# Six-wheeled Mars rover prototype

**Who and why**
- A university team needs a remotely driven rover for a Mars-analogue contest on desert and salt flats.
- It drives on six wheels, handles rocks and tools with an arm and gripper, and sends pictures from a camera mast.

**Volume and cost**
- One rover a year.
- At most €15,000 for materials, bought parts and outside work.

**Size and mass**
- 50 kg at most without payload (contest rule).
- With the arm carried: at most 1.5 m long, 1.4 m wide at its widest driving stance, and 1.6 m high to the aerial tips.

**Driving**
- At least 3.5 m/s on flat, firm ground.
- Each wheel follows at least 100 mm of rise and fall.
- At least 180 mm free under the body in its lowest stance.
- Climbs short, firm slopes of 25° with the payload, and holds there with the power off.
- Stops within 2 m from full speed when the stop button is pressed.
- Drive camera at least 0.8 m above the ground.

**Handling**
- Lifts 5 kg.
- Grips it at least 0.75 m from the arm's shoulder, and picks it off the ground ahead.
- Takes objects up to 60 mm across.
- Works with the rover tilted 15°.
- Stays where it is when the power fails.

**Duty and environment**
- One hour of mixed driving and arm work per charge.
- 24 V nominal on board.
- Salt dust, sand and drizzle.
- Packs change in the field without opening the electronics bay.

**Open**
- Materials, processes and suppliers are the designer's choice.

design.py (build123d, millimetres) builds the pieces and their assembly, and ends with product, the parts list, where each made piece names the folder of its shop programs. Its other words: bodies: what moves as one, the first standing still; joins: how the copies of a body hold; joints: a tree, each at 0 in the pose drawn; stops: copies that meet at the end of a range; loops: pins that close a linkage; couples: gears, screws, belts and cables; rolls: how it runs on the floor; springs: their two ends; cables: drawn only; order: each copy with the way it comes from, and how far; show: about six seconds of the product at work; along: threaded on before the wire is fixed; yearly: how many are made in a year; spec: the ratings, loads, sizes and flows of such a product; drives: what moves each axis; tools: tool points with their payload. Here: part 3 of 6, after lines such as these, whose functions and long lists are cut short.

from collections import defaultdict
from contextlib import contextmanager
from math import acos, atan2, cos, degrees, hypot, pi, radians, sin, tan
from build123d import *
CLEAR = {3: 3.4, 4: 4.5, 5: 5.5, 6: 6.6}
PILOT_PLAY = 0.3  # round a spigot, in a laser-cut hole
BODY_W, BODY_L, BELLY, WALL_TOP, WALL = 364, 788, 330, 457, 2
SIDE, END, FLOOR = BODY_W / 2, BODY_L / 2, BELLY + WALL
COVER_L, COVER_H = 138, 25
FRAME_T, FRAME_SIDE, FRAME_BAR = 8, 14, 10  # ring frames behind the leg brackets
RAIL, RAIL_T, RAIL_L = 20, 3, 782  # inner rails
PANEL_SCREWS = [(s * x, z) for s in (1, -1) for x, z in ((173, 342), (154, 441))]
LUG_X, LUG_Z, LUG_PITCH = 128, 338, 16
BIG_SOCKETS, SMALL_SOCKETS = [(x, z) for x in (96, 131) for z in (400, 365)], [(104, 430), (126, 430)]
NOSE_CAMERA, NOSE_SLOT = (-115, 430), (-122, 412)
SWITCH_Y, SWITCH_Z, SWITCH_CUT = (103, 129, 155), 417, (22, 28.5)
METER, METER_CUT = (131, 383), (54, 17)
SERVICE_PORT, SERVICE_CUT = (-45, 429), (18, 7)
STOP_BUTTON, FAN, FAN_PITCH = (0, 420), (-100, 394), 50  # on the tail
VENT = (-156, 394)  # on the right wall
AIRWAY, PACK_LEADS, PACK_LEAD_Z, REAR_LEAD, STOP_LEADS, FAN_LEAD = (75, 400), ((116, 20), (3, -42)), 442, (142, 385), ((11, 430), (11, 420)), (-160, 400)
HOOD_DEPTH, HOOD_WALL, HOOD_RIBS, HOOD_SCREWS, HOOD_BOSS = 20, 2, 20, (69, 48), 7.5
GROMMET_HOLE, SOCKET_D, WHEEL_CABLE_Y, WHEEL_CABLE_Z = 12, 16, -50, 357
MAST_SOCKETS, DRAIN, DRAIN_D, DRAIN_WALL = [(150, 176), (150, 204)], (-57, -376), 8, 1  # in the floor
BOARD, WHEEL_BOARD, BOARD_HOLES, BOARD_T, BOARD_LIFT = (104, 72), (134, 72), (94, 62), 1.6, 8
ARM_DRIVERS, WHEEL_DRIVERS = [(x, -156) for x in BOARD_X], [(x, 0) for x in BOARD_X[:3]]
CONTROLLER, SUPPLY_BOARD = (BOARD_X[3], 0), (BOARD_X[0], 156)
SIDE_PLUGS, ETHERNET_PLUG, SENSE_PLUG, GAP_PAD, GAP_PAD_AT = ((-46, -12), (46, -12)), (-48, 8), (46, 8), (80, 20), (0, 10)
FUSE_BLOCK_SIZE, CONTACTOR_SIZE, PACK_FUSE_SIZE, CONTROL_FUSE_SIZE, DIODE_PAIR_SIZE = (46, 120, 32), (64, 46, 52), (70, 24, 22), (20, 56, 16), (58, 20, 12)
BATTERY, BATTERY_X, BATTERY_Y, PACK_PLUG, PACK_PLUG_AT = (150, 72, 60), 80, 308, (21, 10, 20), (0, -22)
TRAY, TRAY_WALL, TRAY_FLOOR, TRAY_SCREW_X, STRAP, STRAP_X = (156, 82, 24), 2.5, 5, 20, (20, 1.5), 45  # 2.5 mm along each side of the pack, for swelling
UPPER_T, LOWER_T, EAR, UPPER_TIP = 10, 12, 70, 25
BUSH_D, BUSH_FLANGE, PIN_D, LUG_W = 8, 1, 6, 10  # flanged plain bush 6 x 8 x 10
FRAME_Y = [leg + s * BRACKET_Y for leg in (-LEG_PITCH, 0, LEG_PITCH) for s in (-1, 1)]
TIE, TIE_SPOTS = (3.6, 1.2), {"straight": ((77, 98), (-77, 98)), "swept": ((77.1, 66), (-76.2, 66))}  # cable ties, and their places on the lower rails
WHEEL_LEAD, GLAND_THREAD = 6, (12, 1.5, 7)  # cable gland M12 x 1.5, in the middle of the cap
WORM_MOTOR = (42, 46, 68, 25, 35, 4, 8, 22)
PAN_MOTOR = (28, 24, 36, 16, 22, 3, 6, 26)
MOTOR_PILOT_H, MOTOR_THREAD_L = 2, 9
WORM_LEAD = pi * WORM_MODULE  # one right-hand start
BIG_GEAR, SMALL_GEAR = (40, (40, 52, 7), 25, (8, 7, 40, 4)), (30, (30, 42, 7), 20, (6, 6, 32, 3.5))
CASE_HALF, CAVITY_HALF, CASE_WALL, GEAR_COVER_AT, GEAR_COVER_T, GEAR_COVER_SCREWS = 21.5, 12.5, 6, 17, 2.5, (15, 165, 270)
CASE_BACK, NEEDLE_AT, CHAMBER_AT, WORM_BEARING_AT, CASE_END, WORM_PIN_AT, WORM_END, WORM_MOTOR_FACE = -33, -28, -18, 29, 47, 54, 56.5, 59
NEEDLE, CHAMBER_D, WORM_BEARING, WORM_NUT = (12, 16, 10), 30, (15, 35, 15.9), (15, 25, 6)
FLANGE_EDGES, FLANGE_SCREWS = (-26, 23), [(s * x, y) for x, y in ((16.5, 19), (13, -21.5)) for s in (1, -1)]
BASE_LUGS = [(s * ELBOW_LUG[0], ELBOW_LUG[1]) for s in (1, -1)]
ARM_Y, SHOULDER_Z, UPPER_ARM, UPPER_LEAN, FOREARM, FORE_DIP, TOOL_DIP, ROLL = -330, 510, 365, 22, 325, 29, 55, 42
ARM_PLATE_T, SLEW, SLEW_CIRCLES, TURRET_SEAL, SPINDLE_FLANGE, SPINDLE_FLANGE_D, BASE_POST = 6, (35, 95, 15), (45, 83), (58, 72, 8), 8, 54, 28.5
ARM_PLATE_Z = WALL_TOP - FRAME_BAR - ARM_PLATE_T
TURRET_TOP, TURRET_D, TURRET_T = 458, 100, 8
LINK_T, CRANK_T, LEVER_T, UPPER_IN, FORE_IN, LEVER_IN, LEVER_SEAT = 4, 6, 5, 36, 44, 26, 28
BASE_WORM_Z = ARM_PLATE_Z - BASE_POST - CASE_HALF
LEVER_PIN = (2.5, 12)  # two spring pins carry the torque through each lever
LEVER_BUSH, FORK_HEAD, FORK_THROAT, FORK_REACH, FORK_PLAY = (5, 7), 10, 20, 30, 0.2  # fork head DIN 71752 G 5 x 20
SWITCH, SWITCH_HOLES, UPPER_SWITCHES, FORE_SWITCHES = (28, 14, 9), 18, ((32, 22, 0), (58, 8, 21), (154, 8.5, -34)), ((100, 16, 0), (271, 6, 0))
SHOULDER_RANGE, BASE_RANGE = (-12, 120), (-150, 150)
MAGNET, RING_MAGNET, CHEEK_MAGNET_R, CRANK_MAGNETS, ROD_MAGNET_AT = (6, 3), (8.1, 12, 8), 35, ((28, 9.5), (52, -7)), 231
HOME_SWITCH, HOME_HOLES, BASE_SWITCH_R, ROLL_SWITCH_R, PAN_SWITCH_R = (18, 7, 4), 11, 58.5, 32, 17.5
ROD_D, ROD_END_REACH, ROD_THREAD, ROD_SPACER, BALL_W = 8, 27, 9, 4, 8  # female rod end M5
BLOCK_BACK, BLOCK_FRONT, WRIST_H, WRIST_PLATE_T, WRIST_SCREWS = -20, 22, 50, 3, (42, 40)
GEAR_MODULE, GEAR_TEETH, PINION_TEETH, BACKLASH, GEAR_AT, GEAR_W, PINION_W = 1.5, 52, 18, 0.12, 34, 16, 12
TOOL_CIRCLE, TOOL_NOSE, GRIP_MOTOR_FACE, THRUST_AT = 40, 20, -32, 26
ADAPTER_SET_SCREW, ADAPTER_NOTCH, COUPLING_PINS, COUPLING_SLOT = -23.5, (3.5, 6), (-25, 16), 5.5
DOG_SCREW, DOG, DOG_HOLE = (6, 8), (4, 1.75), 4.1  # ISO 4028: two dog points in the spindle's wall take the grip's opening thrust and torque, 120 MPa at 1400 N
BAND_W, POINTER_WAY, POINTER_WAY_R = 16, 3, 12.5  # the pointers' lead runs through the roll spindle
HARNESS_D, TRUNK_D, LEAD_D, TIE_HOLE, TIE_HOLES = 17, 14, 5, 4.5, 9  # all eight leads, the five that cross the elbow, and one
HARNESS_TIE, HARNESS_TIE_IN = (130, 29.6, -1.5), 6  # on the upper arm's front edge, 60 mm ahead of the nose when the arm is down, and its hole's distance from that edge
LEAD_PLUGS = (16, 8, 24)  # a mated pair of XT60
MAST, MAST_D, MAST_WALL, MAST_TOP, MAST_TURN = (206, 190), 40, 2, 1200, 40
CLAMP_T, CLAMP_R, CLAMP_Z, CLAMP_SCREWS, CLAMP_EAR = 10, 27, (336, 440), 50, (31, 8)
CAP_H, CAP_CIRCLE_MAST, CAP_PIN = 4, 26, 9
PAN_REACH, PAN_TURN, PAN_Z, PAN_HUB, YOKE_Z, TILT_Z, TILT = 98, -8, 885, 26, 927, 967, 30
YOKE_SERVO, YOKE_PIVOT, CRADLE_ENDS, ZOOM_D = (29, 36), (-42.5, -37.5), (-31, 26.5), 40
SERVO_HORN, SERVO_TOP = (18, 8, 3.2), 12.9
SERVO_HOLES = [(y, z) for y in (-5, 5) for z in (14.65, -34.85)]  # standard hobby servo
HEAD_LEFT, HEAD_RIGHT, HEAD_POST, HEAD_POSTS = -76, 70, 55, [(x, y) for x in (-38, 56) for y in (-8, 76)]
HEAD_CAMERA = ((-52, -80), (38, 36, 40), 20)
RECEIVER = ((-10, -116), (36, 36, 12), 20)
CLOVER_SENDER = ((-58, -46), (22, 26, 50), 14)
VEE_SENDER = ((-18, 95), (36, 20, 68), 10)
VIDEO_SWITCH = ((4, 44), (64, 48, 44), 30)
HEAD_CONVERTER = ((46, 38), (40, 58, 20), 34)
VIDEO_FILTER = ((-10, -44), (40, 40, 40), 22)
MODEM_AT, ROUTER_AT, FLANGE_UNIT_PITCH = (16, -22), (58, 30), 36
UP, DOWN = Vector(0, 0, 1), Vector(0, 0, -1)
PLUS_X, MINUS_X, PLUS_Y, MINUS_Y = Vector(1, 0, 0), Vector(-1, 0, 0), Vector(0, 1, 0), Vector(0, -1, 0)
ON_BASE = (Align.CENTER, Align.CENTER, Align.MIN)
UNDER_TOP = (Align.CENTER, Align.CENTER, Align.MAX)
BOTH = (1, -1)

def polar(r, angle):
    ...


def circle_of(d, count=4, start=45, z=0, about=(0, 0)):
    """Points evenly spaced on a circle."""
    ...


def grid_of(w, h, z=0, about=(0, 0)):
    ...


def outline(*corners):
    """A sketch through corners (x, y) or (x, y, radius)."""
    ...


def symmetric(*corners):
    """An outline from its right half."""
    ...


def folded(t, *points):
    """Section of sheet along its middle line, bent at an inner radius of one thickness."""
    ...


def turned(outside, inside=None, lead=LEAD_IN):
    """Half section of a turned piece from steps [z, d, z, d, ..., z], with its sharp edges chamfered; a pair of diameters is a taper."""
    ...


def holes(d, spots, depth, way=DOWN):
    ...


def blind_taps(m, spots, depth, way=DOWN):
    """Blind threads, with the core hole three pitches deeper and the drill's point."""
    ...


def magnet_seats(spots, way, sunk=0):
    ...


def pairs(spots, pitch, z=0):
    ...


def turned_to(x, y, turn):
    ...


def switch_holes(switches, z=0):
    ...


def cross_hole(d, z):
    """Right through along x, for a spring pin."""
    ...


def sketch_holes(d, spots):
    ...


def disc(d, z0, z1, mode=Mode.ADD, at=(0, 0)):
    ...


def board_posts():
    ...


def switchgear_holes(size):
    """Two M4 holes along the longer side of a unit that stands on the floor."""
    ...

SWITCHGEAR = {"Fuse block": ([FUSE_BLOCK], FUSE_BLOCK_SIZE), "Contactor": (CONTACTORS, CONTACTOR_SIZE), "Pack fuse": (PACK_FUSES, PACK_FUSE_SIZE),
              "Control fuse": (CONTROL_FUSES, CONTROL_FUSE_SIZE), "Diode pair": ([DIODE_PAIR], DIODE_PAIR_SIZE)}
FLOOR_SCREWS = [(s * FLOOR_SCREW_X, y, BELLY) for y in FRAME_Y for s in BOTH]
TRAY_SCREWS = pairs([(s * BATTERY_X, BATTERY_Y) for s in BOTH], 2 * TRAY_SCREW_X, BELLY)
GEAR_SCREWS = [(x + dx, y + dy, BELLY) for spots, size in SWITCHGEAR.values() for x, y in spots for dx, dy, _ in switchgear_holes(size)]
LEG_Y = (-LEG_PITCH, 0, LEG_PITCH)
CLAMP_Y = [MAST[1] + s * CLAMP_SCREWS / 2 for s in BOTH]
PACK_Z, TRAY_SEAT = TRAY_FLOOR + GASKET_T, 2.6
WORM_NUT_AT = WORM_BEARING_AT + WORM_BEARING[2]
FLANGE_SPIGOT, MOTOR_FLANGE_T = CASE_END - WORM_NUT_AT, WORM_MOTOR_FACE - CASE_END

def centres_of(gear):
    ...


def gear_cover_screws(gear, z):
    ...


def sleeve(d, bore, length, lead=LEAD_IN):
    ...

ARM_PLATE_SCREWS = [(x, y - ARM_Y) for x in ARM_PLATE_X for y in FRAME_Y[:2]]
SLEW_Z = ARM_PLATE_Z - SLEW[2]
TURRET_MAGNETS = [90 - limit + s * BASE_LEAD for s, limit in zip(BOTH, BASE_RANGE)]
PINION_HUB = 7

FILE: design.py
def slit_ring():
    """A ring round the mast with two ears toward +x."""
    with BuildSketch(mode=Mode.PRIVATE) as ring:
        Circle(CLAMP_R)
        with Locations((CLAMP_EAR[0] - 3, 0)):
            RectangleRounded(18, 2 * CLAMP_EAR[1], 2)
    return ring.sketch


def slit_and_screw():
    x, half = CLAMP_EAR
    disc(MAST_D + 0.1, 0, CLAMP_T, Mode.SUBTRACT)
    with Locations((x, 0, 0)):
        Box(x, 2, CLAMP_T, align=ON_BASE, mode=Mode.SUBTRACT)
    holes(CLEAR[4], [(x, -half, CLAMP_T / 2)], half, PLUS_Y)
    holes(4, [(x, half, CLAMP_T / 2)], half, MINUS_Y)


def make_mast_clamp():
    back = SIDE - MAST[0]
    with BuildPart() as clamp:
        with BuildSketch():
            add(slit_ring())
            add(outline((back, -31), (0, -31, 8), (0, 31, 8), (back, 31)))
            with Locations((back - 5, 0)):
                Rectangle(10, 70, mode=Mode.SUBTRACT)
        extrude(amount=CLAMP_T)
        slit_and_screw()
        blind_taps(5, [(back, s * CLAMP_SCREWS / 2, CLAMP_T / 2) for s in BOTH], 12.5, PLUS_X)
    return clamp.part


def make_camera_arm():
    with BuildPart() as arm:
        with BuildSketch():
            add(slit_ring())
            with Locations((-PAN_REACH / 2, 0)):
                Rectangle(PAN_REACH, 26)
            with Locations((-PAN_REACH, 0)):
                Circle(18)
                Circle((PAN_MOTOR[3] + PILOT_PLAY) / 2, mode=Mode.SUBTRACT)
            with Locations((-PAN_REACH / 2 - 4, 0)):
                SlotOverall(42, 12, mode=Mode.SUBTRACT)
        extrude(amount=CLAMP_T)
        slit_and_screw()
        holes(CLEAR[3], circle_of(PAN_MOTOR[4], about=(-PAN_REACH, 0)), CLAMP_T, UP)
        holes(3, [(PAN_SWITCH_R - PAN_REACH, s * HOME_HOLES / 2, 0) for s in BOTH], CLAMP_T, UP)
    return arm.part


PAN_HUB_Z, PAN_SET_SCREW, PAN_MAGNET_Z, YOKE_T, YOKE_CIRCLE = PAN_Z + CLAMP_T + 3, 6, 4.5, 5, 18


def make_pan_hub():
    h = YOKE_Z - PAN_HUB_Z
    with BuildPart() as hub:
        revolve(turned([0, PAN_HUB, h], [0, PAN_MOTOR[6], h]), Axis.Z)
        blind_taps(3, circle_of(YOKE_CIRCLE, 3, 60, h), 7)
        holes(4, [(PAN_HUB / 2, 0, PAN_SET_SCREW)], PAN_HUB / 2 - 1, MINUS_X)
        magnet_seats([(-PAN_HUB / 2, 0, PAN_MAGNET_Z)], PLUS_X, 0.5)
    return hub.part


def make_camera_yoke():
    h = TILT_Z - YOKE_Z
    with BuildPart() as yoke:
        with Locations(((YOKE_PIVOT[0] + YOKE_SERVO[1]) / 2, 0, 0)):
            Box(YOKE_SERVO[1] - YOKE_PIVOT[0], 36, YOKE_T, align=ON_BASE)
        extrude(Plane.YZ.offset(YOKE_PIVOT[0]) * symmetric((18, 0), (18, h + 20, 14)), YOKE_PIVOT[1] - YOKE_PIVOT[0])
        extrude(Plane.YZ.offset(YOKE_SERVO[0]) * symmetric((18, 0), (18, h + 22, 6)), YOKE_SERVO[1] - YOKE_SERVO[0])
        with Locations(Plane((YOKE_PIVOT[1], 0, h), z_dir=PLUS_X)):
            Cylinder(7, CRADLE_ENDS[0] - YOKE_PIVOT[1] - 0.5, align=ON_BASE)  # keeps the cradle on the servo
        with Locations((YOKE_SERVO[1], 0, h - 10.1)):
            Box(16, 20.6, 41, mode=Mode.SUBTRACT)  # window for a standard hobby servo
        holes(2.3, [(YOKE_SERVO[1], y, h + z) for y, z in SERVO_HOLES], 9, MINUS_X)
        holes(PIN_D + 0.3, [(YOKE_PIVOT[0], 0, h)], 12, PLUS_X)
        holes(CLEAR[3], circle_of(YOKE_CIRCLE, 3, 60), YOKE_T, UP)
    return yoke.part


def make_camera_cradle():
    """z is the line of sight, x the tilt axis."""
    with BuildPart() as cradle:
        with BuildSketch():
            Circle(ZOOM_D / 2 + 3)
            with Locations((sum(CRADLE_ENDS) / 2, 0)):
                RectangleRounded(CRADLE_ENDS[1] - CRADLE_ENDS[0], 18, 2)
            Circle(ZOOM_D / 2 + 0.1, mode=Mode.SUBTRACT)
        extrude(amount=12, both=True)
        holes(6, [(CRADLE_ENDS[0], 0, 0)], 12, PLUS_X)  # heat-set insert M5
        with BuildSketch(Plane.YZ.offset(YOKE_SERVO[1] - SERVO_TOP)):  # pocket for the servo's horn
            SlotOverall(SERVO_HORN[0] + 0.5, SERVO_HORN[1] + 0.5, rotation=90)
        extrude(amount=5, mode=Mode.SUBTRACT)
    return cradle.part


def make_mast_cap():
    with BuildPart() as cap:
        revolve(turned([-16, MAST_D - 2 * MAST_WALL - 0.3, 0, MAST_D, CAP_H], [-16, 16, CAP_H]), Axis.Z)
        holes(4, circle_of(CAP_CIRCLE_MAST, z=CAP_H), CAP_H + 16)
        for s in BOTH:
            holes(4, [(0, s * MAST_D / 2, -CAP_PIN)], 14, MINUS_Y * s)
    return cap.part


def make_mast_foot():  # keeps the leads off the tube's edge
    with BuildPart() as foot:
        revolve(turned([-3, MAST_D, 0, MAST_D - 2 * MAST_WALL - 0.3, 10], [-3, (30, 24), 0, 24, 10]), Axis.Z)
    return foot.part


def unit_screws(unit, z=0):
    (x, y), _, pitch = unit
    return [(x, y + s * pitch / 2, z) for s in BOTH]


def flange_screws(x, at):
    return [(x, at[0] + s * FLANGE_UNIT_PITCH / 2, at[1]) for s in BOTH]


HEAD_UNITS = (HEAD_CAMERA, RECEIVER, CLOVER_SENDER, VEE_SENDER, VIDEO_SWITCH, HEAD_CONVERTER, VIDEO_FILTER)


def make_head_plate():
    t = WALL
    left, right = HEAD_LEFT + t / 2, HEAD_RIGHT - t / 2
    with BuildPart() as plate:
        extrude(Plane.XZ.offset(18) * folded(t, (left, -34), (left, t / 2), (right, t / 2), (right, 42)), -106)
        extrude(outline((-70, -98, 4), (-32, -102, 4), (-28, -136, 4), (10, -136, 4), (10, -30, 10), (62, -24, 3), (62, 0), (62, 94, 3), (4, 106, 4), (-40, 106, 4), (-70, 94, 3)), t)
        holes(GROMMET_HOLE, [(0, 0, 0)], t, UP)
        holes(CLEAR[4], circle_of(CAP_CIRCLE_MAST) + HEAD_POSTS, t, UP)
        holes(CLEAR[3], [spot for unit in HEAD_UNITS for spot in unit_screws(unit)], t, UP)
        holes(CLEAR[3], flange_screws(HEAD_LEFT, MODEM_AT), t, PLUS_X)
        holes(CLEAR[3], flange_screws(HEAD_RIGHT, ROUTER_AT), t, MINUS_X)
    return plate.part


def make_head_roof():
    with BuildPart() as roof:
        with BuildSketch():
            with Locations((9, 33)):
                RectangleRounded(110, 100, 6)
            sketch_holes(CLEAR[4], HEAD_POSTS)
        extrude(amount=WALL)
    return roof.part


# ---------------------------------------------------------------- standard parts
CAP_HEAD = {3: (5.5, 2.5), 4: (7, 3), 5: (8.5, 4)}  # ISO 4762: head, key
BUTTON_HEAD = {3: (5.7, 1.65, 2), 4: (7.6, 2.2, 2.5), 5: (9.5, 2.75, 3), 6: (10.5, 3.3, 4)}  # ISO 7380: head, height, key


def hex_socket(key, top, depth):
    with BuildSketch(Plane.XY.offset(top), mode=Mode.PRIVATE) as socket:
        RegularPolygon(key / 2, 6, major_radius=False)
    extrude(socket.sketch, -depth, mode=Mode.SUBTRACT)


def hexagon(across_flats, z0, z1):
    with BuildSketch(Plane.XY.offset(z0), mode=Mode.PRIVATE) as section:
        RegularPolygon(across_flats / 2, 6, major_radius=False)
    extrude(section.sketch, z1 - z0)


def make_cap_screw(m, length):
    with BuildPart() as screw:
        disc(m, -length, 0)
        disc(CAP_HEAD[m][0], 0, m)
        hex_socket(CAP_HEAD[m][1], m, 0.55 * m)
    return screw.part


def make_button_screw(m, length):
    d, h, key = BUTTON_HEAD[m]
    with BuildPart() as screw:
        disc(m, -length, 0)
        revolve(Plane.XZ * outline((0, 0), (d / 2, 0), (d / 2, 0.3 * h), (0.38 * d, 0.72 * h), (0.62 * key, h), (0, h)), Axis.Z)
        hex_socket(key, h, 0.65 * h)
    return screw.part


def make_set_screw(m, length):
    with BuildPart() as screw:
        disc(m, -length, 0)
        hex_socket(m / 2, 0, 1.5)
    return screw.part


def make_dog_screw():  # ISO 4028
    m, length = DOG_SCREW
    with BuildPart() as screw:
        revolve(turned([-length, DOG[0], DOG[1] - length, m, 0], lead=0.2), Axis.Z)
        hex_socket(m / 2, 0, 2)
    return screw.part


def make_tapping_screw(d, length, head, height):
    with BuildPart() as screw:
        disc(d, -length, 0)
        disc(head, 0, height)
    return screw.part


def make_shoulder_screw(length):  # ISO 7379, 6 mm on M5
    with BuildPart() as screw:
        revolve(turned([-9.5, 5, -2.4, 3.86, 0, PIN_D - 0.02, length, 10, length + 4.5], lead=0.3), Axis.Z)
        hex_socket(3, length + 4.5, 2.4)
    return screw.part


def make_wing_screw():
    with BuildPart() as screw:
        disc(3, -10, 0)
        disc(7, 0, 6)
        extrude(Plane.XZ * symmetric((3, 1), (11, 5, 3), (11, 16, 2), (2, 6)), 0.8, both=True)
    return screw.part


def make_lock_nut():  # ISO 7040 M5
    with BuildPart() as nut:
        hexagon(8, 0, 4.7)
        disc(7, 4.7, 6.2)
        disc(5, 0, 6.2, Mode.SUBTRACT)
    return nut.part


def make_jam_nut():  # ISO 4035 M5
    with BuildPart() as nut:
        hexagon(8, 0, 2.5)
        disc(5, 0, 2.5, Mode.SUBTRACT)
    return nut.part


def make_clinch_nut():
    with BuildPart() as nut:
        revolve(turned([-0.9, 5.4, 0, 7.9, 2], [-0.9, 4, 2], lead=0), Axis.Z)
    return nut.part


def make_washer(bore, d, t):
    with BuildPart() as washer:
        disc(d, 0, t)
        disc(bore, 0, t, Mode.SUBTRACT)
    return washer.part


SPRING_PINS = {(2, 16): (0.45, 2.82, 0.236), LEVER_PIN: (0.5, 4.38, 0.275), (3, 12): (0.6, 6.32, 0.393), (3, 16): (0.6, 6.32, 0.528), (4, 20): (0.75, 11.24, 1.172)}  # ISO 8752: taper, kN, grams


def make_spring_pin(d, length):  # as driven in
    wall = d / 5
    with BuildPart() as pin:
        with Locations((0, 0, -length / 2)):
            Cylinder(d / 2, length)
            chamfer(pin.edges().filter_by(GeomType.CIRCLE), SPRING_PINS[d, length][0], wall / 2)
            Cylinder(d / 2 - wall, length, mode=Mode.SUBTRACT)
        with Locations((0, -d / 2, -length / 2)):
            Box(0.12 * d, d, length, mode=Mode.SUBTRACT)
    return pin.part


def make_cable_band():
    return make_washer(25, 28, BAND_W)


def strap_round(corners, width, t):
    """A closed strap that lies on an outline, which is given by its right half."""
    inside = symmetric(*corners)
    with BuildPart() as strap:
        with BuildSketch():
            add(Face(inside.wire().offset_2d(t)))
            add(inside, mode=Mode.SUBTRACT)
        extrude(amount=width / 2, both=True)
    return strap.part


def make_pack_strap():
    top = PACK_Z + BATTERY[2]
    return strap_round([(TRAY[1] / 2, STRAP[1] + 0.5), (TRAY[1] / 2, TRAY[2]), (BATTERY[1] / 2 + 0.4, top, 4)], *STRAP)


def make_leg_tie():  # round a rail, and the wheel's lead on top of it
    half = LUG_W / 2 + 0.35
    return strap_round([(half, -LOWER_T / 2), (half, LOWER_T / 2), (3, LOWER_T / 2 + 6.5, 2)], *TIE)


def flat_tie(width, t):
    """Round a bar of that section under y = 0, and a lead that lies on it."""
    return strap_round([(width / 2, -t), (width / 2, 0), (LEAD_D / 2 + 0.5, LEAD_D, 2)], *TIE)


def crossing_tie(width, t, d):
    """At 45 degrees round a bar under y = 0, and leads of that diameter that cross it."""
    bar, leads = (size * cos(radians(45)) + TIE[0] / 2 + 0.1 for size in (width, d))
    return strap_round([(bar, -t, *[0.4 * t] * (width == t)), (leads, d, 0.4 * d)], *TIE)

def make_harness_tie():  # round the harness on a plate's edge, and through the hole below it
    r = HARNESS_D / 2
    return strap_round([(LINK_T / 2 + 0.8, TIE[1] / 2 - HARNESS_TIE_IN), (r, 4, 6), (r, 2 * r, r - 0.5)], *TIE)


def make_motor_tie(motor, lead):  # round a motor's can, and a lead along it
    r = motor[0] / 2 - 0.18
    with BuildPart() as tie:
        with BuildSketch():
            for grown, mode in ((TIE[1], Mode.ADD), (0, Mode.SUBTRACT)):
                Circle(r + grown, mode=mode)
                with Locations((r, 0)):
                    SlotCenterToCenter(lead + 0.4, lead + 0.4 + 2 * grown, mode=mode)
        extrude(amount=TIE[0] / 2, both=True)
    return tie.part


def make_magnet():
    with BuildPart() as magnet:
        disc(MAGNET[0], 0, MAGNET[1])
    return magnet.part


def make_key(gear):
    """It lies as in its shaft's pocket."""
    _, _, d, (width, height, length, depth) = gear
    with BuildPart() as key:
        with BuildSketch(Plane.YZ.offset(d / 2 - depth)):
            SlotOverall(length, width, rotation=90)
        extrude(amount=height)
    return key.part


def make_worm_nut():  # KM 2
    bore, d, t = WORM_NUT
    with BuildPart() as nut:
        revolve(turned([0, (21, d), 1.2, d, t], [0, bore, t], lead=0.3), Axis.Z)
        with PolarLocations(d / 2, 4, 45):
            Box(4, 4, t, align=ON_BASE, mode=Mode.SUBTRACT)
    return nut.part


def make_needle_bearing():
    bore, d, width = NEEDLE
    with BuildPart() as cup:
        revolve(turned([0, (d - 1, d), 1, d, width], [0, bore + 0.03, width], lead=0.3), Axis.Z)
    return cup.part


def make_insert():
    with BuildPart() as insert:
        disc(6, -8, 0)
        disc(5, -8, 0, Mode.SUBTRACT)
    return insert.part


def make_stud(length):  # self-clinching M3
    with BuildPart() as stud:
        revolve(turned([-0.3, 4.6, 0, 3, length]), Axis.Z)
    return stud.part


def make_board_standoff():
    return make_washer(3, 4.2, BOARD_LIFT)


def make_cover_standoff():
    with BuildPart() as standoff:
        hexagon(7, 0, COVER_H)
        disc(4, -8, 0)
        disc(4, COVER_H - 9, COVER_H, Mode.SUBTRACT)
    return standoff.part


def make_head_standoff():
    with BuildPart() as standoff:
        hexagon(7, 0, HEAD_POST)
        disc(4, 0, 9, Mode.SUBTRACT)
        disc(4, HEAD_POST - 9, HEAD_POST, Mode.SUBTRACT)
    return standoff.part


def make_flanged_bush(bore, d, length, flange, t):
    with BuildPart() as bush:
        revolve(turned([t - length, (d - 0.6, d + 0.04), t - length + 0.8, d + 0.04, 0, flange, t], [t - length, bore + 0.03, t], lead=0.2), Axis.Z)
    return bush.part


def ring_split(size):
    return size[0] + 0.32 * (size[1] - size[0])


def raceway(size, d, play):
    """The steps across a ring, which sinks to the balls' track in its middle."""
    return [size[2] / 3 + play, d - 1, 2 * size[2] / 3 - play, d]


def make_inner_ring(size):
    d = ring_split(size)
    with BuildPart() as ring:
        revolve(turned([0, d, *raceway(size, d, 0), size[2]], [0, size[0], size[2]], lead=0.2), Axis.Z)
    return ring.part


def make_outer_ring(size):  # with balls and seals, which lie below its faces
    lip, d = size[0] + 0.68 * (size[1] - size[0]), ring_split(size) + 0.1
    with BuildPart() as ring:
        revolve(turned([0, size[1], size[2]], [0, lip, 0.4, d, *raceway(size, d, 0.03), size[2] - 0.4, lip, size[2]], lead=0.3), Axis.Z)
    return ring.part


def make_slewing_outer_ring():
    h = SLEW[2]
    with BuildPart() as ring:
        revolve(turned([0, SLEW[1], h], [0, 66.5, 4, 72, h - 4, 66.5, h]), Axis.Z)
        holes(CLEAR[4], circle_of(SLEW_CIRCLES[1], 8, 0), h, UP)
        holes(8, circle_of(SLEW_CIRCLES[1], 8, 0), 4.4, UP)
    return ring.part


def make_slewing_inner_ring():
    h = SLEW[2]
    with BuildPart() as ring:
        revolve(turned([0, 65.5, 4.02, 71.96, h - 4.02, 65.5, h], [0, SLEW[0], h]), Axis.Z)
        holes(4, circle_of(SLEW_CIRCLES[0], 8, 0), h, UP)
    return ring.part


def make_shaft_seal(size):
    r, outer, w = size[0] / 2, size[1] / 2 + 0.15, size[2]
    with BuildPart() as seal:
        revolve(Plane.XZ * outline((r + 1.6, 0), (outer, 0), (outer, w), (outer - 2, w), (outer - 2, 2.2), (r + 2.8, 2.2), (r + 2.6, w - 0.5), (r + 1.6, w - 0.5), (r - 0.3, w - 2.2)), Axis.Z)
    return seal.part


def make_hub_circlip():
    with BuildPart() as clip:
        with BuildSketch():
            Circle(33)
            Circle(28.5, mode=Mode.SUBTRACT)
            with Locations((0, -31)):
                Rectangle(6.3, 10, mode=Mode.SUBTRACT)
            sketch_holes(2.5, [polar(30.8, -90 + s * 11) for s in BOTH])
        extrude(amount=2)
    return clip.part


def make_rod_end():
    """The ball's bore runs along z and the shank toward +x."""
    with BuildPart() as eye:
        Cylinder(8, 6)
        with Locations(Plane((7, 0, 0), z_dir=PLUS_X)):
            Cone(2.9, 4.5, 7, align=ON_BASE)
        with Locations(Plane((14, 0, 0), z_dir=PLUS_X)):
            Cylinder(4.5, ROD_END_REACH - 14, align=ON_BASE)
        Sphere(5.58, mode=Mode.SUBTRACT)
        holes(5, [(ROD_END_REACH, 0, 0)], ROD_THREAD + 2, MINUS_X)
    return eye.part


def make_rod_end_ball():
    with BuildPart() as ball:
        Sphere(5.55)
        Box(12, 12, BALL_W, mode=Mode.INTERSECT)
        Cylinder(2.5, BALL_W, mode=Mode.SUBTRACT)
    return ball.part


def make_fork_head():
    """The pin runs along z and the shank toward +x."""
    half, neck = FORK_HEAD / 2, FORK_REACH - 8
    with BuildPart() as fork:
        extrude(outline((-6, -half, 4.5), (neck, -half), (neck, half), (-6, half, 4.5)), half, both=True)
        with Locations(Plane((neck, 0, 0), z_dir=PLUS_X)):
            Cylinder(4.5, FORK_REACH - neck, align=ON_BASE)
        Box(2 * FORK_THROAT, FORK_HEAD, LEVER_T + FORK_PLAY, mode=Mode.SUBTRACT)
        holes(LEVER_BUSH[0], [(0, 0, half)], FORK_HEAD)
        holes(5, [(FORK_REACH, 0, 0)], FORK_REACH - FORK_THROAT, MINUS_X)
    return fork.part


FORK_CLIP_AT = -FORK_HEAD / 2 - FORK_PLAY - 0.7


def make_fork_pin():  # grooved for DIN 6799 4
    d, half = LEVER_BUSH[0] - 0.03, FORK_HEAD / 2
    with BuildPart() as pin:
        revolve(turned([-half - 3, d, half, 8, half + 1.5], lead=0.3), Axis.Z)
        add(Pos(0, 0, FORK_CLIP_AT) * make_washer(4, 8, 0.74), mode=Mode.SUBTRACT)
    return pin.part


def make_fork_clip():  # DIN 6799 4, open toward +x
    with BuildPart() as clip:
        with BuildSketch():
            Circle(4.5)
            Circle(2, mode=Mode.SUBTRACT)
            Rectangle(5, 3.34, align=(Align.MIN, Align.CENTER), mode=Mode.SUBTRACT)
        extrude(amount=0.7)
    return clip.part


def make_lever_bush():
    return sleeve(LEVER_BUSH[1] + 0.04, LEVER_BUSH[0] + 0.01, LEVER_T, 0.3)


def make_o_ring(bore, cord):
    with BuildPart() as ring:
        Torus((bore + cord) / 2, cord / 2)
    return ring.part


def make_cable_gland():  # with its sealing washer, as tightened on the lead
    d, _, length = GLAND_THREAD
    with BuildPart() as gland:
        revolve(turned([-length, d, 0, 15, 1, d, 8, 14.5, 18, (14.5, 10), 21], lead=0.3), Axis.Z)
        hexagon(15, 1, 5)
        hexagon(15, 8, 15)
        disc(WHEEL_LEAD, -length, 21, Mode.SUBTRACT)
    return gland.part


def make_grommet():
    with BuildPart() as grommet:
        r = GROMMET_HOLE / 2
        revolve(Plane.XZ * outline((4, -WALL - 2), (r - 0.8, -WALL - 2), (r + 0.5, -WALL), (r, -WALL), (r, 0), (r + 2, 0), (r + 2, 1.2), (r + 1.2, 2), (4, 2)), Axis.Z)
    return grommet.part


# ---------------------------------------------------------------- bought units
def make_gearmotor(size):
    """Its face lies on z = 0 and the shaft points up."""
    d, gear, can, pilot, circle, m, shaft, _ = size
    back = -gear - can
    with BuildPart() as motor:
        revolve(turned([back, d - 4, back + 14, d - 1, back + 14 + 0.2 * can, d - 0.4, -gear - 0.15 * can, d - 1, -gear, d, -8.6, d - 0.8, -8, d, 0, pilot - 0.02, MOTOR_PILOT_H],
                       [back, 0, -8, shaft + 3, -6, shaft + 0.1, MOTOR_PILOT_H]), Axis.Z)
        holes(m, circle_of(circle), MOTOR_THREAD_L)
    return motor.part


SHAFT_FLAT = 0.5
WORM_MOTOR_PIN, ROLL_MOTOR_PIN, GRIP_MOTOR_PIN = (3, WORM_MOTOR_FACE - WORM_PIN_AT), (2, GEAR_AT - PINION_HUB / 2 - BLOCK_FRONT), (3, COUPLING_PINS[0] - GRIP_MOTOR_FACE)


def make_motor_shaft(size, key=None, pin=None):
    """With its key, with a pin hole (diameter, distance from the face), or with a flat toward +x."""
    d, length = size[6:]
    with BuildPart() as shaft:
        revolve(turned([-7.95, d + 2.5, -6.05, d - 0.01, length], lead=0.3), Axis.Z)
        if key:
            with Locations((0, 0, length - 18)):
                Box(key[1] - 0.3, key[0] - 0.02, 16, align=(Align.MIN, Align.CENTER, Align.MIN))
        elif pin:
            cross_hole(*pin)
        else:
            with Locations((d - SHAFT_FLAT, 0, length)):
                Box(d, d, length - 5, align=UNDER_TOP, mode=Mode.SUBTRACT)
    return shaft.part


def make_servo_case():
    """The ears' top lies on z = 0 and the output points up; the longer end is toward -y."""
    with BuildPart() as case:
        with Locations((0, -10.1, -29.2)):
            Box(20, 40.4, 36.7, align=ON_BASE)
        with Locations((0, -10.1, 0)):
            Box(20, 54.5, 2.5, align=UNDER_TOP)
        disc(13, 7.5, 9.1)
        disc(6.1, 6, 9.1, Mode.SUBTRACT)
        disc(9, 4, 6, Mode.SUBTRACT)
        holes(3.2, SERVO_HOLES, 2.5)
    return case.part


def make_servo_output():  # with its two-armed horn
    with BuildPart() as output:
        disc(8.5, 4.05, 5.95)
        disc(5.9, 5.95, SERVO_TOP)
        with BuildSketch(Plane.XY.offset(SERVO_TOP)):
            SlotOverall(*SERVO_HORN[:2])
        extrude(amount=-SERVO_HORN[2])
    return output.part


def cased(size, radius=2):
    """A rounded case that stands on z = 0."""
    with BuildPart(mode=Mode.PRIVATE) as case:
        Box(*size, align=ON_BASE)
        fillet(case.edges().filter_by(Axis.Z), radius)
        chamfer(case.edges().group_by(Axis.Z)[-1], radius / 3)
    return case.part


def make_battery():  # in a hard case, with its socket on top
    with BuildPart() as battery:
        Box(*BATTERY, align=ON_BASE)
        fillet(battery.edges(), 4)
        with BuildSketch(Plane.XY.offset(BATTERY[2])):
            with Locations(PACK_PLUG_AT):
                add(pack_plug_nose())
        extrude(amount=-10, mode=Mode.SUBTRACT)
    return battery.part


def pack_plug_nose():
    w, d = PACK_PLUG[0] / 2 - 1, PACK_PLUG[1] / 2 - 1
    return outline((-w, -d), (w, -d, 3), (w, d, 3), (-w, d))


def make_lead_plugs():
    with BuildPart() as pair:
        add(cased(LEAD_PLUGS))
        disc(3, 0, LEAD_PLUGS[2], Mode.SUBTRACT)
    return pair.part


def make_pack_plug():
    with BuildPart() as plug:
        add(cased(PACK_PLUG))
        extrude(pack_plug_nose(), -9.5)
    return plug.part


def make_gap_pad():  # as squeezed between a wheel driver and the floor
    with BuildPart() as pad:
        Box(*GAP_PAD, BOARD_LIFT - WALL, align=UNDER_TOP)
    return pad.part


def make_switchgear(size):  # with two M6 studs for ring lugs
    with BuildPart() as unit:
        add(cased(size))
        for x, y, _ in switchgear_holes(size):
            disc(6, size[2], size[2] + 8, at=(0.7 * x, 0.7 * y))
        holes(4, switchgear_holes(size), 8, UP)
    return unit.part


def make_diode_pair():  # the middle stud is the common cathode
    with BuildPart() as unit:
        add(make_switchgear(DIODE_PAIR_SIZE))
        disc(6, DIODE_PAIR_SIZE[2], DIODE_PAIR_SIZE[2] + 8)
    return unit.part


def make_panel_unit(cut, rim, depth):
    """A snap-in housing: its rim lies on z = 0, and its barbs catch behind the wall."""
    with BuildPart() as unit:
        Box(cut[0] + rim, cut[1] + rim, 2.2, align=ON_BASE)
        Box(cut[0] - 0.2, cut[1] - 0.2, depth, align=UNDER_TOP)
        barbs = symmetric((cut[1] / 2 - 0.2, -WALL - 4), (cut[1] / 2 + 0.5, -WALL - 0.05))
        extrude(Plane.YZ * barbs, 3, both=True)
    return unit.part


def make_rocker():
    with BuildPart() as rocker:
        extrude(Plane.YZ * outline((-12, 2.2), (12, 2.2), (12, 7), (0, 4.5, 20), (-12, 3.5)), 9.5, both=True)
    return rocker.part


def make_round_socket(d):  # GX series: flange outside, thread to both sides
    with BuildPart() as socket:
        revolve(turned([-10, d, 0, d + 4, 2.5, d, 12], [-10, 0, 4, d - 3, 12]), Axis.Z)
    return socket.part


def make_socket_nut(d):
    with BuildPart() as nut:
        hexagon(d + 3, 0, 2.5)
        disc(d, 0, 2.5, Mode.SUBTRACT)
    return nut.part


def make_round_plug(d):
    with BuildPart() as plug:
        revolve(turned([4, d + 5, 16, d, 1.5 * d + 6, d - 4, 1.5 * d + 14], [4, d, 12, 0, 1.5 * d + 14]), Axis.Z)
    return plug.part


ELBOW_PLUG_AT, ELBOW_PLUG_L = 19, 14


def make_elbow_plug(bend):
    """Its lead leaves toward -y, that far off the socket's axis."""
    d = SOCKET_D
    with BuildPart() as plug:
        revolve(turned([4, d + 5, 14, 13, ELBOW_PLUG_AT], [4, d, 12, 0, ELBOW_PLUG_AT]), Axis.Z)
        with Locations(Pos(0, 0, ELBOW_PLUG_AT) * Rot(bend, 0, 0)):
            Sphere(6.4)
            Cone(5.5, 4.2, ELBOW_PLUG_L, align=ON_BASE)
    return plug.part


def make_nose_camera():
    with BuildPart() as camera:
        revolve(turned([-20, 12, 0, 18, 12], [-20, 0, 10.5, 11, 12]), Axis.Z)
    return camera.part


def make_stop_button_body():
    with BuildPart() as body:
        revolve(turned([-45, 21, -14, 22, 0, 29.5, 11, 16, 20]), Axis.Z)
    return body.part


def make_stop_button_head():
    with BuildPart() as head:
        revolve(Plane.XZ * outline((0, 20), (20, 20, 1), (20, 33, 6), (0, 37)), Axis.Z)
    return head.part


def make_fan_frame():
    with BuildPart() as frame:
        add(cased((60, 60, 15), 4))
        disc(57, 0, 15, Mode.SUBTRACT)
        disc(28, 0, 2)
        Box(58, 2.4, 2, align=ON_BASE)
        holes(4, grid_of(FAN_PITCH, FAN_PITCH), 15, UP)
    return frame.part


def make_fan_rotor():
    with BuildPart() as rotor:
        disc(28, 2, 14)
        with PolarLocations(20, 7):
            with Locations((0, 0, 8.5)):
                Box(14, 13, 1, rotation=(40, 0, 0))
    return rotor.part


def make_switch(size, pitch):
    with BuildPart() as switch:
        add(cased(size, 1.5))
        holes(3.2, pairs([(0, 0)], pitch), size[2], UP)
    return switch.part


def make_pointer():
    with BuildPart() as pointer:
        revolve(turned([0, 11, 12, 16, 40, 14, 43, 16, 56], [0, 4, 8, 0, 54, 8, 56]), Axis.Z)
    return pointer.part


def make_wrist_camera():
    with BuildPart() as camera:
        add(cased((36, 36, 42), 5))
        revolve(turned([42, 24, 56, 21, 64], [42, 0, 62, 15, 64]), Axis.Z)
        holes(3, [(s * 8, 0, 0) for s in BOTH], 6, UP)
    return camera.part


def make_zoom_camera():
    with BuildPart() as camera:
        revolve(turned([-22, ZOOM_D, 12, ZOOM_D + 4, 20, 30, 27], [-22, 0, 25, 22, 27]), Axis.Z)
    return camera.part


def make_head_unit(unit, lens=False):
    _, size, pitch = unit
    with BuildPart() as case:
        add(cased(size, 3))
        if lens:
            with Locations(Plane((0, -size[1] / 2, size[2] / 2), z_dir=MINUS_Y)):
                Cylinder(10, 12, align=ON_BASE)
        holes(3, [(0, s * pitch / 2, 0) for s in BOTH], 6, UP)
    return case.part


def make_flange_unit(size, rise):
    """It hangs on a flange by its face z = 0; y is up, and its middle lies rise above the screws."""
    with BuildPart() as case:
        with Locations((0, rise, 0)):
            add(cased(size, 6))
        holes(3, [(s * FLANGE_UNIT_PITCH / 2, 0, 0) for s in BOTH], 6, UP)
    return case.part


MODEM, MODEM_RISE, ROUTER, ROUTER_RISE = (60, 120, 26), 35, (84, 100, 24), -19


def make_whip():
    with BuildPart() as whip:
        revolve(Plane.XZ * outline((0, 0), (7, 0), (7, 14), (4, 20), (2, 70), (1.8, 152), (2.8, 153), (2.8, 162, 2), (0, 162)), Axis.Z)
    return whip.part


def make_clover_antenna():
    with BuildPart() as antenna:
        revolve(turned([0, 8, 10, 4, 72]), Axis.Z)
        with PolarLocations(7.5, 3):
            with Locations((0, 0, 70)):
                Torus(7, 1, rotation=(45, 0, 0))
    return antenna.part


def make_vee_antenna():
    with BuildPart() as antenna:
        revolve(turned([0, 8, 10, 4.5, 52, 10, 78, 3, 116]), Axis.Z)
        with Locations(Plane((0, 0, 64), z_dir=(cos(radians(30)), 0, -sin(radians(30))))):
            Cylinder(1.5, 46, align=ON_BASE)
    return antenna.part


def make_stub_antenna(side):
    """It leaves its socket along z, swivels to one side and hangs toward -y."""
    with BuildPart() as antenna:
        disc(9, 0, 32)
        with Locations(Plane((0, 0, 26), z_dir=PLUS_X * side)):
            Cylinder(3.5, 40, align=ON_BASE)
        with Locations((40 * side, 6, 26)):
            Cylinder(6.5, 84, rotation=(90, 0, 0), align=ON_BASE)
        fillet(antenna.edges().filter_by(GeomType.CIRCLE).sort_by(Axis.Y)[0], 4)
    return antenna.part


# ---------------------------------------------------------------- putting it together
PLACES, BODIES = defaultdict(list), defaultdict(list, frame=[])
JOINS, JOINTS, LOOPS, COUPLES, STOPS, SPRINGS, DRIVES, WHEELS, TOOLS, CABLES = ([] for _ in range(10))
GROUPS, BENCHES = [], [[]]
HERE, FLIP = Location(), Rot(180, 0, 0)
CAP, BUTTON, GRUB = "Cap screw", "Button screw", "Set screw"


def facing(origin, z, x=None):
    return Plane(origin, x_dir=x, z_dir=z).location


def point(frame, *spot):
    return [round(v, 4) for v in (frame * Pos(*spot)).position]


def way_of(frame, way=UP):
    return [round(v, 7) for v in (frame * Pos(way)).position - frame.position]


def copy(name, place, body="frame"):
    PLACES[name].append(place)
    BODIES[body].append(f"{name}-{len(PLACES[name])}")
    return BODIES[body][-1]


def step(copies, frame=HERE, way=UP, travel=40, **more):
    BENCHES[-1].append({"put": copies, **({"from": way_of(frame, way), "travel": travel, **more} if BENCHES[-1] else {})})


def put(name, place, body="frame", way=UP, travel=40):
    """One copy, which comes from that way in its own coordinates."""
    piece = copy(name, place, body)
    step([piece], place, way, travel)
    return piece


def put_all(name, places, body="frame", way=UP, travel=40):
    pieces = [copy(name, place, body) for place in places]
    step(pieces, places[0], way, travel)
    return pieces


def screws(kind, m, length, frame, spots, body="frame", way=UP, travel=None):
    """Screws whose heads lie at the spots and face that way."""
    return put_all(f"{kind} M{m}x{length}", [frame * facing(spot, way) for spot in spots], body, travel=travel or length + 1)


def lifted(spots, z):
    return [(x, y, z) for x, y, *_ in spots]


@contextmanager
def group(name, frame=HERE, way=UP, travel=60, **more):
    """Built aside, then put on as one."""
    BENCHES.append([])
    yield
    GROUPS.append({"group": name, "steps": BENCHES.pop()})
    step(["@" + name], frame, way, travel, **more)


def join(how, *pairs):
    JOINS.extend([a, b, how] for a, b in zip(pairs[::2], pairs[1::2]))


def tied(name, place, body, *round_these):
    piece = copy(name, place, body)
    BENCHES[-1].append({"put": [piece], "in_place": "tied"})
    for other in round_these:
        join("tie", piece, other)


def magnet(place, body, host):
    join("glue", put("Magnet", place, body, travel=8), host)


def limit_switches(face, switches, body):
    put_all("Limit switch", [face * turned_to(*switch) for switch in switches], body)
    screws(BUTTON, 3, 12, face, switch_holes(switches, SWITCH[2]), body)


def home_switch(place, body):
    put("Home switch", place, body, travel=10)
    screws(BUTTON, 3, 8, place, pairs([(0, 0)], HOME_HOLES, HOME_SWITCH[2]), body)


def hinge(name, on, frame, axis=UP, limits=None, **more):
    JOINTS.append({"name": name, "type": "hinge", "on": on, "moves": name, "at": point(frame), "axis": way_of(frame, axis), **({"range": limits} if limits else {}), **more})


def slide(name, on, frame, limits):
    JOINTS.append({"name": name, "type": "slide", "on": on, "moves": name, "at": point(frame), "axis": way_of(frame), "range": limits})


def loop(a, b, frame, axis=UP):
    LOOPS.append({"between": [a, b], "at": point(frame), "axis": way_of(frame, axis)})


def drive(joint, by, rated, peak, speed, **more):
    DRIVES.append({"joint": joint, "by": by, "rated": rated, "peak": peak, "speed": speed, **more})


def spring_pin(d, length, place, body, *through):
    """Driven in along the place's x, and gripped by the copies that it goes through."""
    pin = put(f"Spring pin {d}x{length}", place * Rot(0, 90, 0) * Pos(0, 0, length / 2), body, travel=length + 4)
    for piece in through:
        join("press", pin, piece)


def bearing(name, place, inner_body, outer_body, way=UP, travel=20):
    rings = [copy(f"{name} inner ring", place, inner_body), copy(f"{name} outer ring", place, outer_body)]
    step(rings, place, way, travel)
    return rings


def gearmotor(name, place, fixed, turning, travel=40, clocked=0):
    """Case and shaft, which come from behind; clocked turns the case about the shaft."""
    unit = [copy(name, place * Rot(0, 0, clocked), fixed), copy(f"{name} shaft", place, turning)]
    step(unit, place, DOWN, travel)
    return unit


# ---------------------------------------------------------------- worm gearboxes
GEARS = {"Big": BIG_GEAR, "Small": SMALL_GEAR}


def worm_gearbox(joint, frame, carrier, output, size, motor_name, keyway_at=0):
    """The frame's z is the wheel's axis, the worm lies toward +y and its motor toward +x. Returns the motor, the worm's axis and the two gears."""
    gear, body = GEARS[size], f"{joint} worm"
    teeth, width = gear[0], gear[1][2]
    axis, turn = frame * facing((0, centres_of(gear), 0), PLUS_X, DOWN), -90 - (90 - keyway_at) * teeth % 360
    thread, flange = axis * Rot(0, 0, turn), axis * Pos(0, 0, CASE_END)
    case = put(f"{joint.title()} case", frame, carrier)
    needles = put("Needle bearing", axis * Pos(0, 0, NEEDLE_AT), carrier, travel=80)
    low = bearing(f"{size} gear bearing", frame * Pos(0, 0, -CAVITY_HALF - width), output, carrier, UP, 45)
    wheel = put(f"{size} worm wheel", frame * Rot(0, 0, keyway_at), output, UP, 45)
    with group(f"{joint} gear cover", frame, UP, 20):
        cover = put(f"{size} gear cover", frame, carrier)
        high = bearing(f"{size} gear bearing", frame * Pos(0, 0, CAVITY_HALF), output, carrier, DOWN)
    screws(BUTTON, 3, 8, frame, gear_cover_screws(gear, GEAR_COVER_AT + GEAR_COVER_T), carrier)
    with group(body, axis, UP, 80, lead=WORM_LEAD, at=point(axis)):
        worm = put("Worm shaft", thread, body)
        fixed = bearing("Worm bearing", thread * Pos(0, 0, WORM_BEARING_AT), body, carrier, UP, 30)
        put("Worm nut", thread * Pos(0, 0, WORM_NUT_AT), body, travel=14)
    with group(f"{joint} motor", axis, UP, 25):
        motor = gearmotor(motor_name, thread * Pos(0, 0, WORM_MOTOR_FACE) * FLIP, carrier, body, clocked=turn)
        spring_pin(3, 16, thread * Pos(0, 0, WORM_PIN_AT), body, motor[1])
        put("Motor flange", flange, carrier, DOWN, 30)
        screws(CAP, 4, 14, flange, circle_of(WORM_MOTOR[4], z=MOTOR_FLANGE_T - 7), carrier, DOWN)
    screws(CAP, 4, 20, flange, lifted(FLANGE_SCREWS, MOTOR_FLANGE_T), carrier)
    join("press", needles, case, low[1], case, high[1], cover, low[0], wheel, high[0], wheel, fixed[0], worm)
    hinge(body, carrier, axis)
    return motor, axis, [worm, wheel]


def worm_couple(joint, gears, ratio, drives=None):
    COUPLES.append({"follows": f"{joint} worm", "drive": drives or joint, "ratio": ratio, "between": gears})


# ---------------------------------------------------------------- body
BASE = Pos(0, ARM_Y, 0)
LEFT_WALL = facing((SIDE, 0, 0), PLUS_X, PLUS_Y)
NOSE, TAIL_PANEL = facing((0, WALL - END, 0), MINUS_Y, PLUS_X), facing((0, END, 0), MINUS_Y, PLUS_X)
BULKHEAD = facing((0, FRAME_Y[4] + FRAME_T / 2 + WALL, 0), MINUS_Y, PLUS_X)  # its face toward the packs
SIDES = {"left": HERE, "right": Rot(0, 0, 180)}
BOARD_AT = [Pos(*spot, BELLY + BOARD_LIFT) * Rot(0, 0, 90) for spot in ARM_DRIVERS + WHEEL_DRIVERS + [CONTROLLER, SUPPLY_BOARD]]

NUTS = {"GX20": "GX20 nut", "GX12": "GX12 nut", "Wheel": "M16 nut", "Mast": "M16 nut"}
WHEEL_SOCKETS = {(s, y): facing((s * SIDE, y + WHEEL_CABLE_Y, WHEEL_CABLE_Z), PLUS_X * s, PLUS_Y * s) for s in BOTH for y in LEG_Y}
FLOOR_SOCKETS = [facing((*spot, BELLY), DOWN, (Vector(MAST) - Vector(spot)).cross(UP)) for spot in MAST_SOCKETS]


def frame_at(y):
    return facing((0, y, 0), MINUS_Y, PLUS_X)


def build_base_drive():
    plate_top, centre = ARM_PLATE_Z + ARM_PLATE_T, BASE * Pos(0, 0, BASE_WORM_Z)
    with group("arm base", HERE, UP, 140):
        plate = put("Arm plate", BASE * Pos(0, 0, ARM_PLATE_Z))
        bearing("Slewing bearing", BASE * Pos(0, 0, SLEW_Z), "base", "frame", DOWN)
        screws(CAP, 4, 16, BASE, circle_of(SLEW_CIRCLES[1], 8, 0, SLEW_Z + 4.4), way=DOWN)
        join("press", put("Turret seal", BASE * Pos(0, 0, ARM_PLATE_Z + 0.5)), plate)
        foot = put("Turret foot", BASE * Pos(0, 0, ARM_PLATE_Z), "base")
        for angle in TURRET_MAGNETS:
            magnet(BASE * Rot(0, 0, angle) * facing((TURRET_D / 2 - MAGNET[1] - 0.2, 0, TURRET_TOP - TURRET_T / 2), PLUS_X), "base", foot)
        screws(CAP, 4, 20, BASE, circle_of(SLEW_CIRCLES[0], 8, 0, TURRET_TOP - 4), "base")
        limit_switches(BASE * Pos(0, 0, plate_top), [(0, BASE_SWITCH_R, 0)], "frame")
        put("Frame", frame_at(FRAME_Y[0]))
        put("Frame", frame_at(FRAME_Y[1]), way=DOWN)
        screws(CAP, 4, 14, BASE, lifted(ARM_PLATE_SCREWS, ARM_PLATE_Z), way=DOWN)
        put("Base spindle", BASE * Pos(0, 0, SLEW_Z), "base", DOWN)
        screws(CAP, 4, 14, BASE, circle_of(SLEW_CIRCLES[0], 8, 0, SLEW_Z - SPINDLE_FLANGE), "base", DOWN)
        put("Small key", centre, "base", PLUS_X, 10)
        with group("base gearbox", centre, DOWN):
            motor, axis, gears = worm_gearbox("base", centre, "frame", "base", "Small", "Base motor")
        put_all("Base post", [centre * Pos(*lug, CASE_HALF) for lug in BASE_LUGS], way=MINUS_Y, travel=30)
        screws(BUTTON, 6, 50, BASE, lifted(BASE_LUGS, plate_top))
    join("glue", put("Drain tube", Pos(*DRAIN), way=DOWN, travel=125), plate)
    hinge("base", "frame", BASE * Pos(0, 0, TURRET_TOP), limits=list(BASE_RANGE))
    worm_couple("base", gears, SMALL_GEAR[0])
    drive("base", motor, 25, 50, 16)
    return axis


def build_hull():
    tub = put("Tub", HERE)
    for post in put_all("Board standoff", [Pos(spot) for spot in sum(board_posts(), [])], way=DOWN, travel=10):
        join("press", post, tub)
    base_worm = build_base_drive()
    put_all("Frame", [frame_at(y) for y in FRAME_Y[2:]], way=PLUS_Y, travel=140)
    screws(BUTTON, 4, 10, HERE, FLOOR_SCREWS, way=DOWN)
    bulkhead = put("Bulkhead", BULKHEAD, way=PLUS_Y, travel=140)
    screws(BUTTON, 3, 8, BULKHEAD, lifted(PANEL_SCREWS, 0), way=DOWN)
    join("glue", put("Filter mat", BULKHEAD * Pos(*AIRWAY) * FLIP), bulkhead)
    for side in SIDES.values():
        put("Rail", side * facing((SIDE - WALL, 0, WALL_TOP), MINUS_Y, MINUS_X), way=MINUS_Y)
    for nut in put_all("Clinch nut M4", [facing(spot, DOWN) for spot in TRAY_SCREWS], travel=10):
        join("press", nut, tub)
    for place in WHEEL_SOCKETS.values():
        socket("Wheel", place)
    return tub, base_worm


def socket(kind, place):
    put(f"{kind} socket", place)
    put(NUTS[kind], place * Pos(0, 0, -WALL) * FLIP, travel=30)


def build_battery(place):
    tray = put("Battery tray", place, travel=130)
    screws(BUTTON, 4, 8, place, pairs([(0, 0)], 2 * TRAY_SCREW_X, TRAY_SEAT))
    join("glue", put("Battery pad", place * Pos(0, 0, TRAY_FLOOR), travel=130), tray)
    pack = put("Battery", place * Pos(0, 0, PACK_Z), travel=130)
    for s in BOTH:
        tied("Pack strap", place * facing((s * STRAP_X, 0, 0), PLUS_X, PLUS_Y), "frame", tray)
    join("press", put("Pack plug", place * Pos(*PACK_PLUG_AT, PACK_Z + BATTERY[2]), travel=15), pack)


def build_vent(outside):
    """A filter mat under its hood, which is screwed on from inside."""
    put("Filter mat", outside)
    put("Vent hood", outside)
    put_all("Tapping screw", [outside * facing(spot, DOWN) for spot in grid_of(*HOOD_SCREWS, -WALL)], travel=45)  # from clear of the rail


def build_electrics(tub):
    for z, grip in zip(CLAMP_Z, (WALL, WALL + RAIL_T)):
        put("Mast clamp", Pos(*MAST, z), way=PLUS_X)
        screws(CAP, 5, 12 if grip == WALL else 16, HERE, [(SIDE - grip, y, z + CLAMP_T / 2) for y in CLAMP_Y], way=MINUS_X, travel=45)
    for place in FLOOR_SOCKETS:
        socket("Mast", place)
    arm_drivers, wheel_drivers = BOARD_AT[:len(ARM_DRIVERS)], BOARD_AT[len(ARM_DRIVERS):-2]
    for pad in put_all("Gap pad", [place * Pos(*GAP_PAD_AT) for place in wheel_drivers], travel=130):
        join("glue", pad, tub)
    for name, places in (("Arm driver", arm_drivers), ("Wheel driver", wheel_drivers), ("Controller board", BOARD_AT[-2:-1]), ("Supply board", BOARD_AT[-1:])):
        put_all(name, places, travel=130)
    screws(BUTTON, 3, 6, HERE, lifted(sum(board_posts(), []), BELLY + BOARD_LIFT + BOARD_T))
    for name, (spots, _) in SWITCHGEAR.items():
        put_all(name, [Pos(*spot, FLOOR) for spot in spots], travel=130)
    screws(BUTTON, 4, 8, HERE, GEAR_SCREWS, way=DOWN)
    for s in BOTH:
        build_battery(Pos(s * BATTERY_X, BATTERY_Y, FLOOR))
    for y in SWITCH_Y:
        switch = [copy(name, LEFT_WALL * Pos(y, SWITCH_Z)) for name in ("Rocker switch", "Rocker")]
        step(switch, LEFT_WALL)
        join("snap", switch[0], tub)
    join("snap", put("Meter", LEFT_WALL * Pos(*METER)), tub, put("Service port", LEFT_WALL * Pos(*SERVICE_PORT)), tub)
    build_vent(facing((-SIDE, *VENT), MINUS_X, MINUS_Y))
    with group("nose", NOSE):
        nose = put("Nose", NOSE)
        join("glue", put("Nose filter", NOSE * Pos(*NOSE_SLOT) * FLIP), nose)
        for spot in BIG_SOCKETS:
            socket("GX20", NOSE * Pos(*spot, WALL))
        for spot in SMALL_SOCKETS:
            socket("GX12", NOSE * Pos(*spot, WALL))
        put("Nose camera", NOSE * Pos(*NOSE_CAMERA, WALL))
        put("GX12 nut", NOSE * Pos(*NOSE_CAMERA) * FLIP, travel=22)
    screws(BUTTON, 3, 8, NOSE, lifted(PANEL_SCREWS, WALL))
    put_all("Winch lug", [NOSE * Pos(s * LUG_X, LUG_Z, WALL) for s in BOTH])
    screws(CAP, 3, 16, NOSE, [(s * LUG_X + t * LUG_PITCH / 2, LUG_Z, WALL + FRAME_T) for s in BOTH for t in BOTH])
    with group("tail", TAIL_PANEL, DOWN):
        put("Tail", TAIL_PANEL)
        button = TAIL_PANEL * Pos(*STOP_BUTTON) * FLIP
        step([copy("Stop button", button), copy("Stop button head", button)], button, UP, 50)
        put("Stop button nut", TAIL_PANEL * Pos(*STOP_BUTTON, WALL), travel=50)
        fan = TAIL_PANEL * Pos(*FAN, WALL)
        step([copy("Fan", fan), copy("Fan rotor", fan)], fan)
        screws(BUTTON, 4, 12, TAIL_PANEL, grid_of(FAN_PITCH, FAN_PITCH, about=FAN), way=DOWN)
        build_vent(TAIL_PANEL * Pos(*FAN) * Rot(0, 180, 0))
    screws(BUTTON, 3, 8, TAIL_PANEL, lifted(PANEL_SCREWS, 0), way=DOWN)
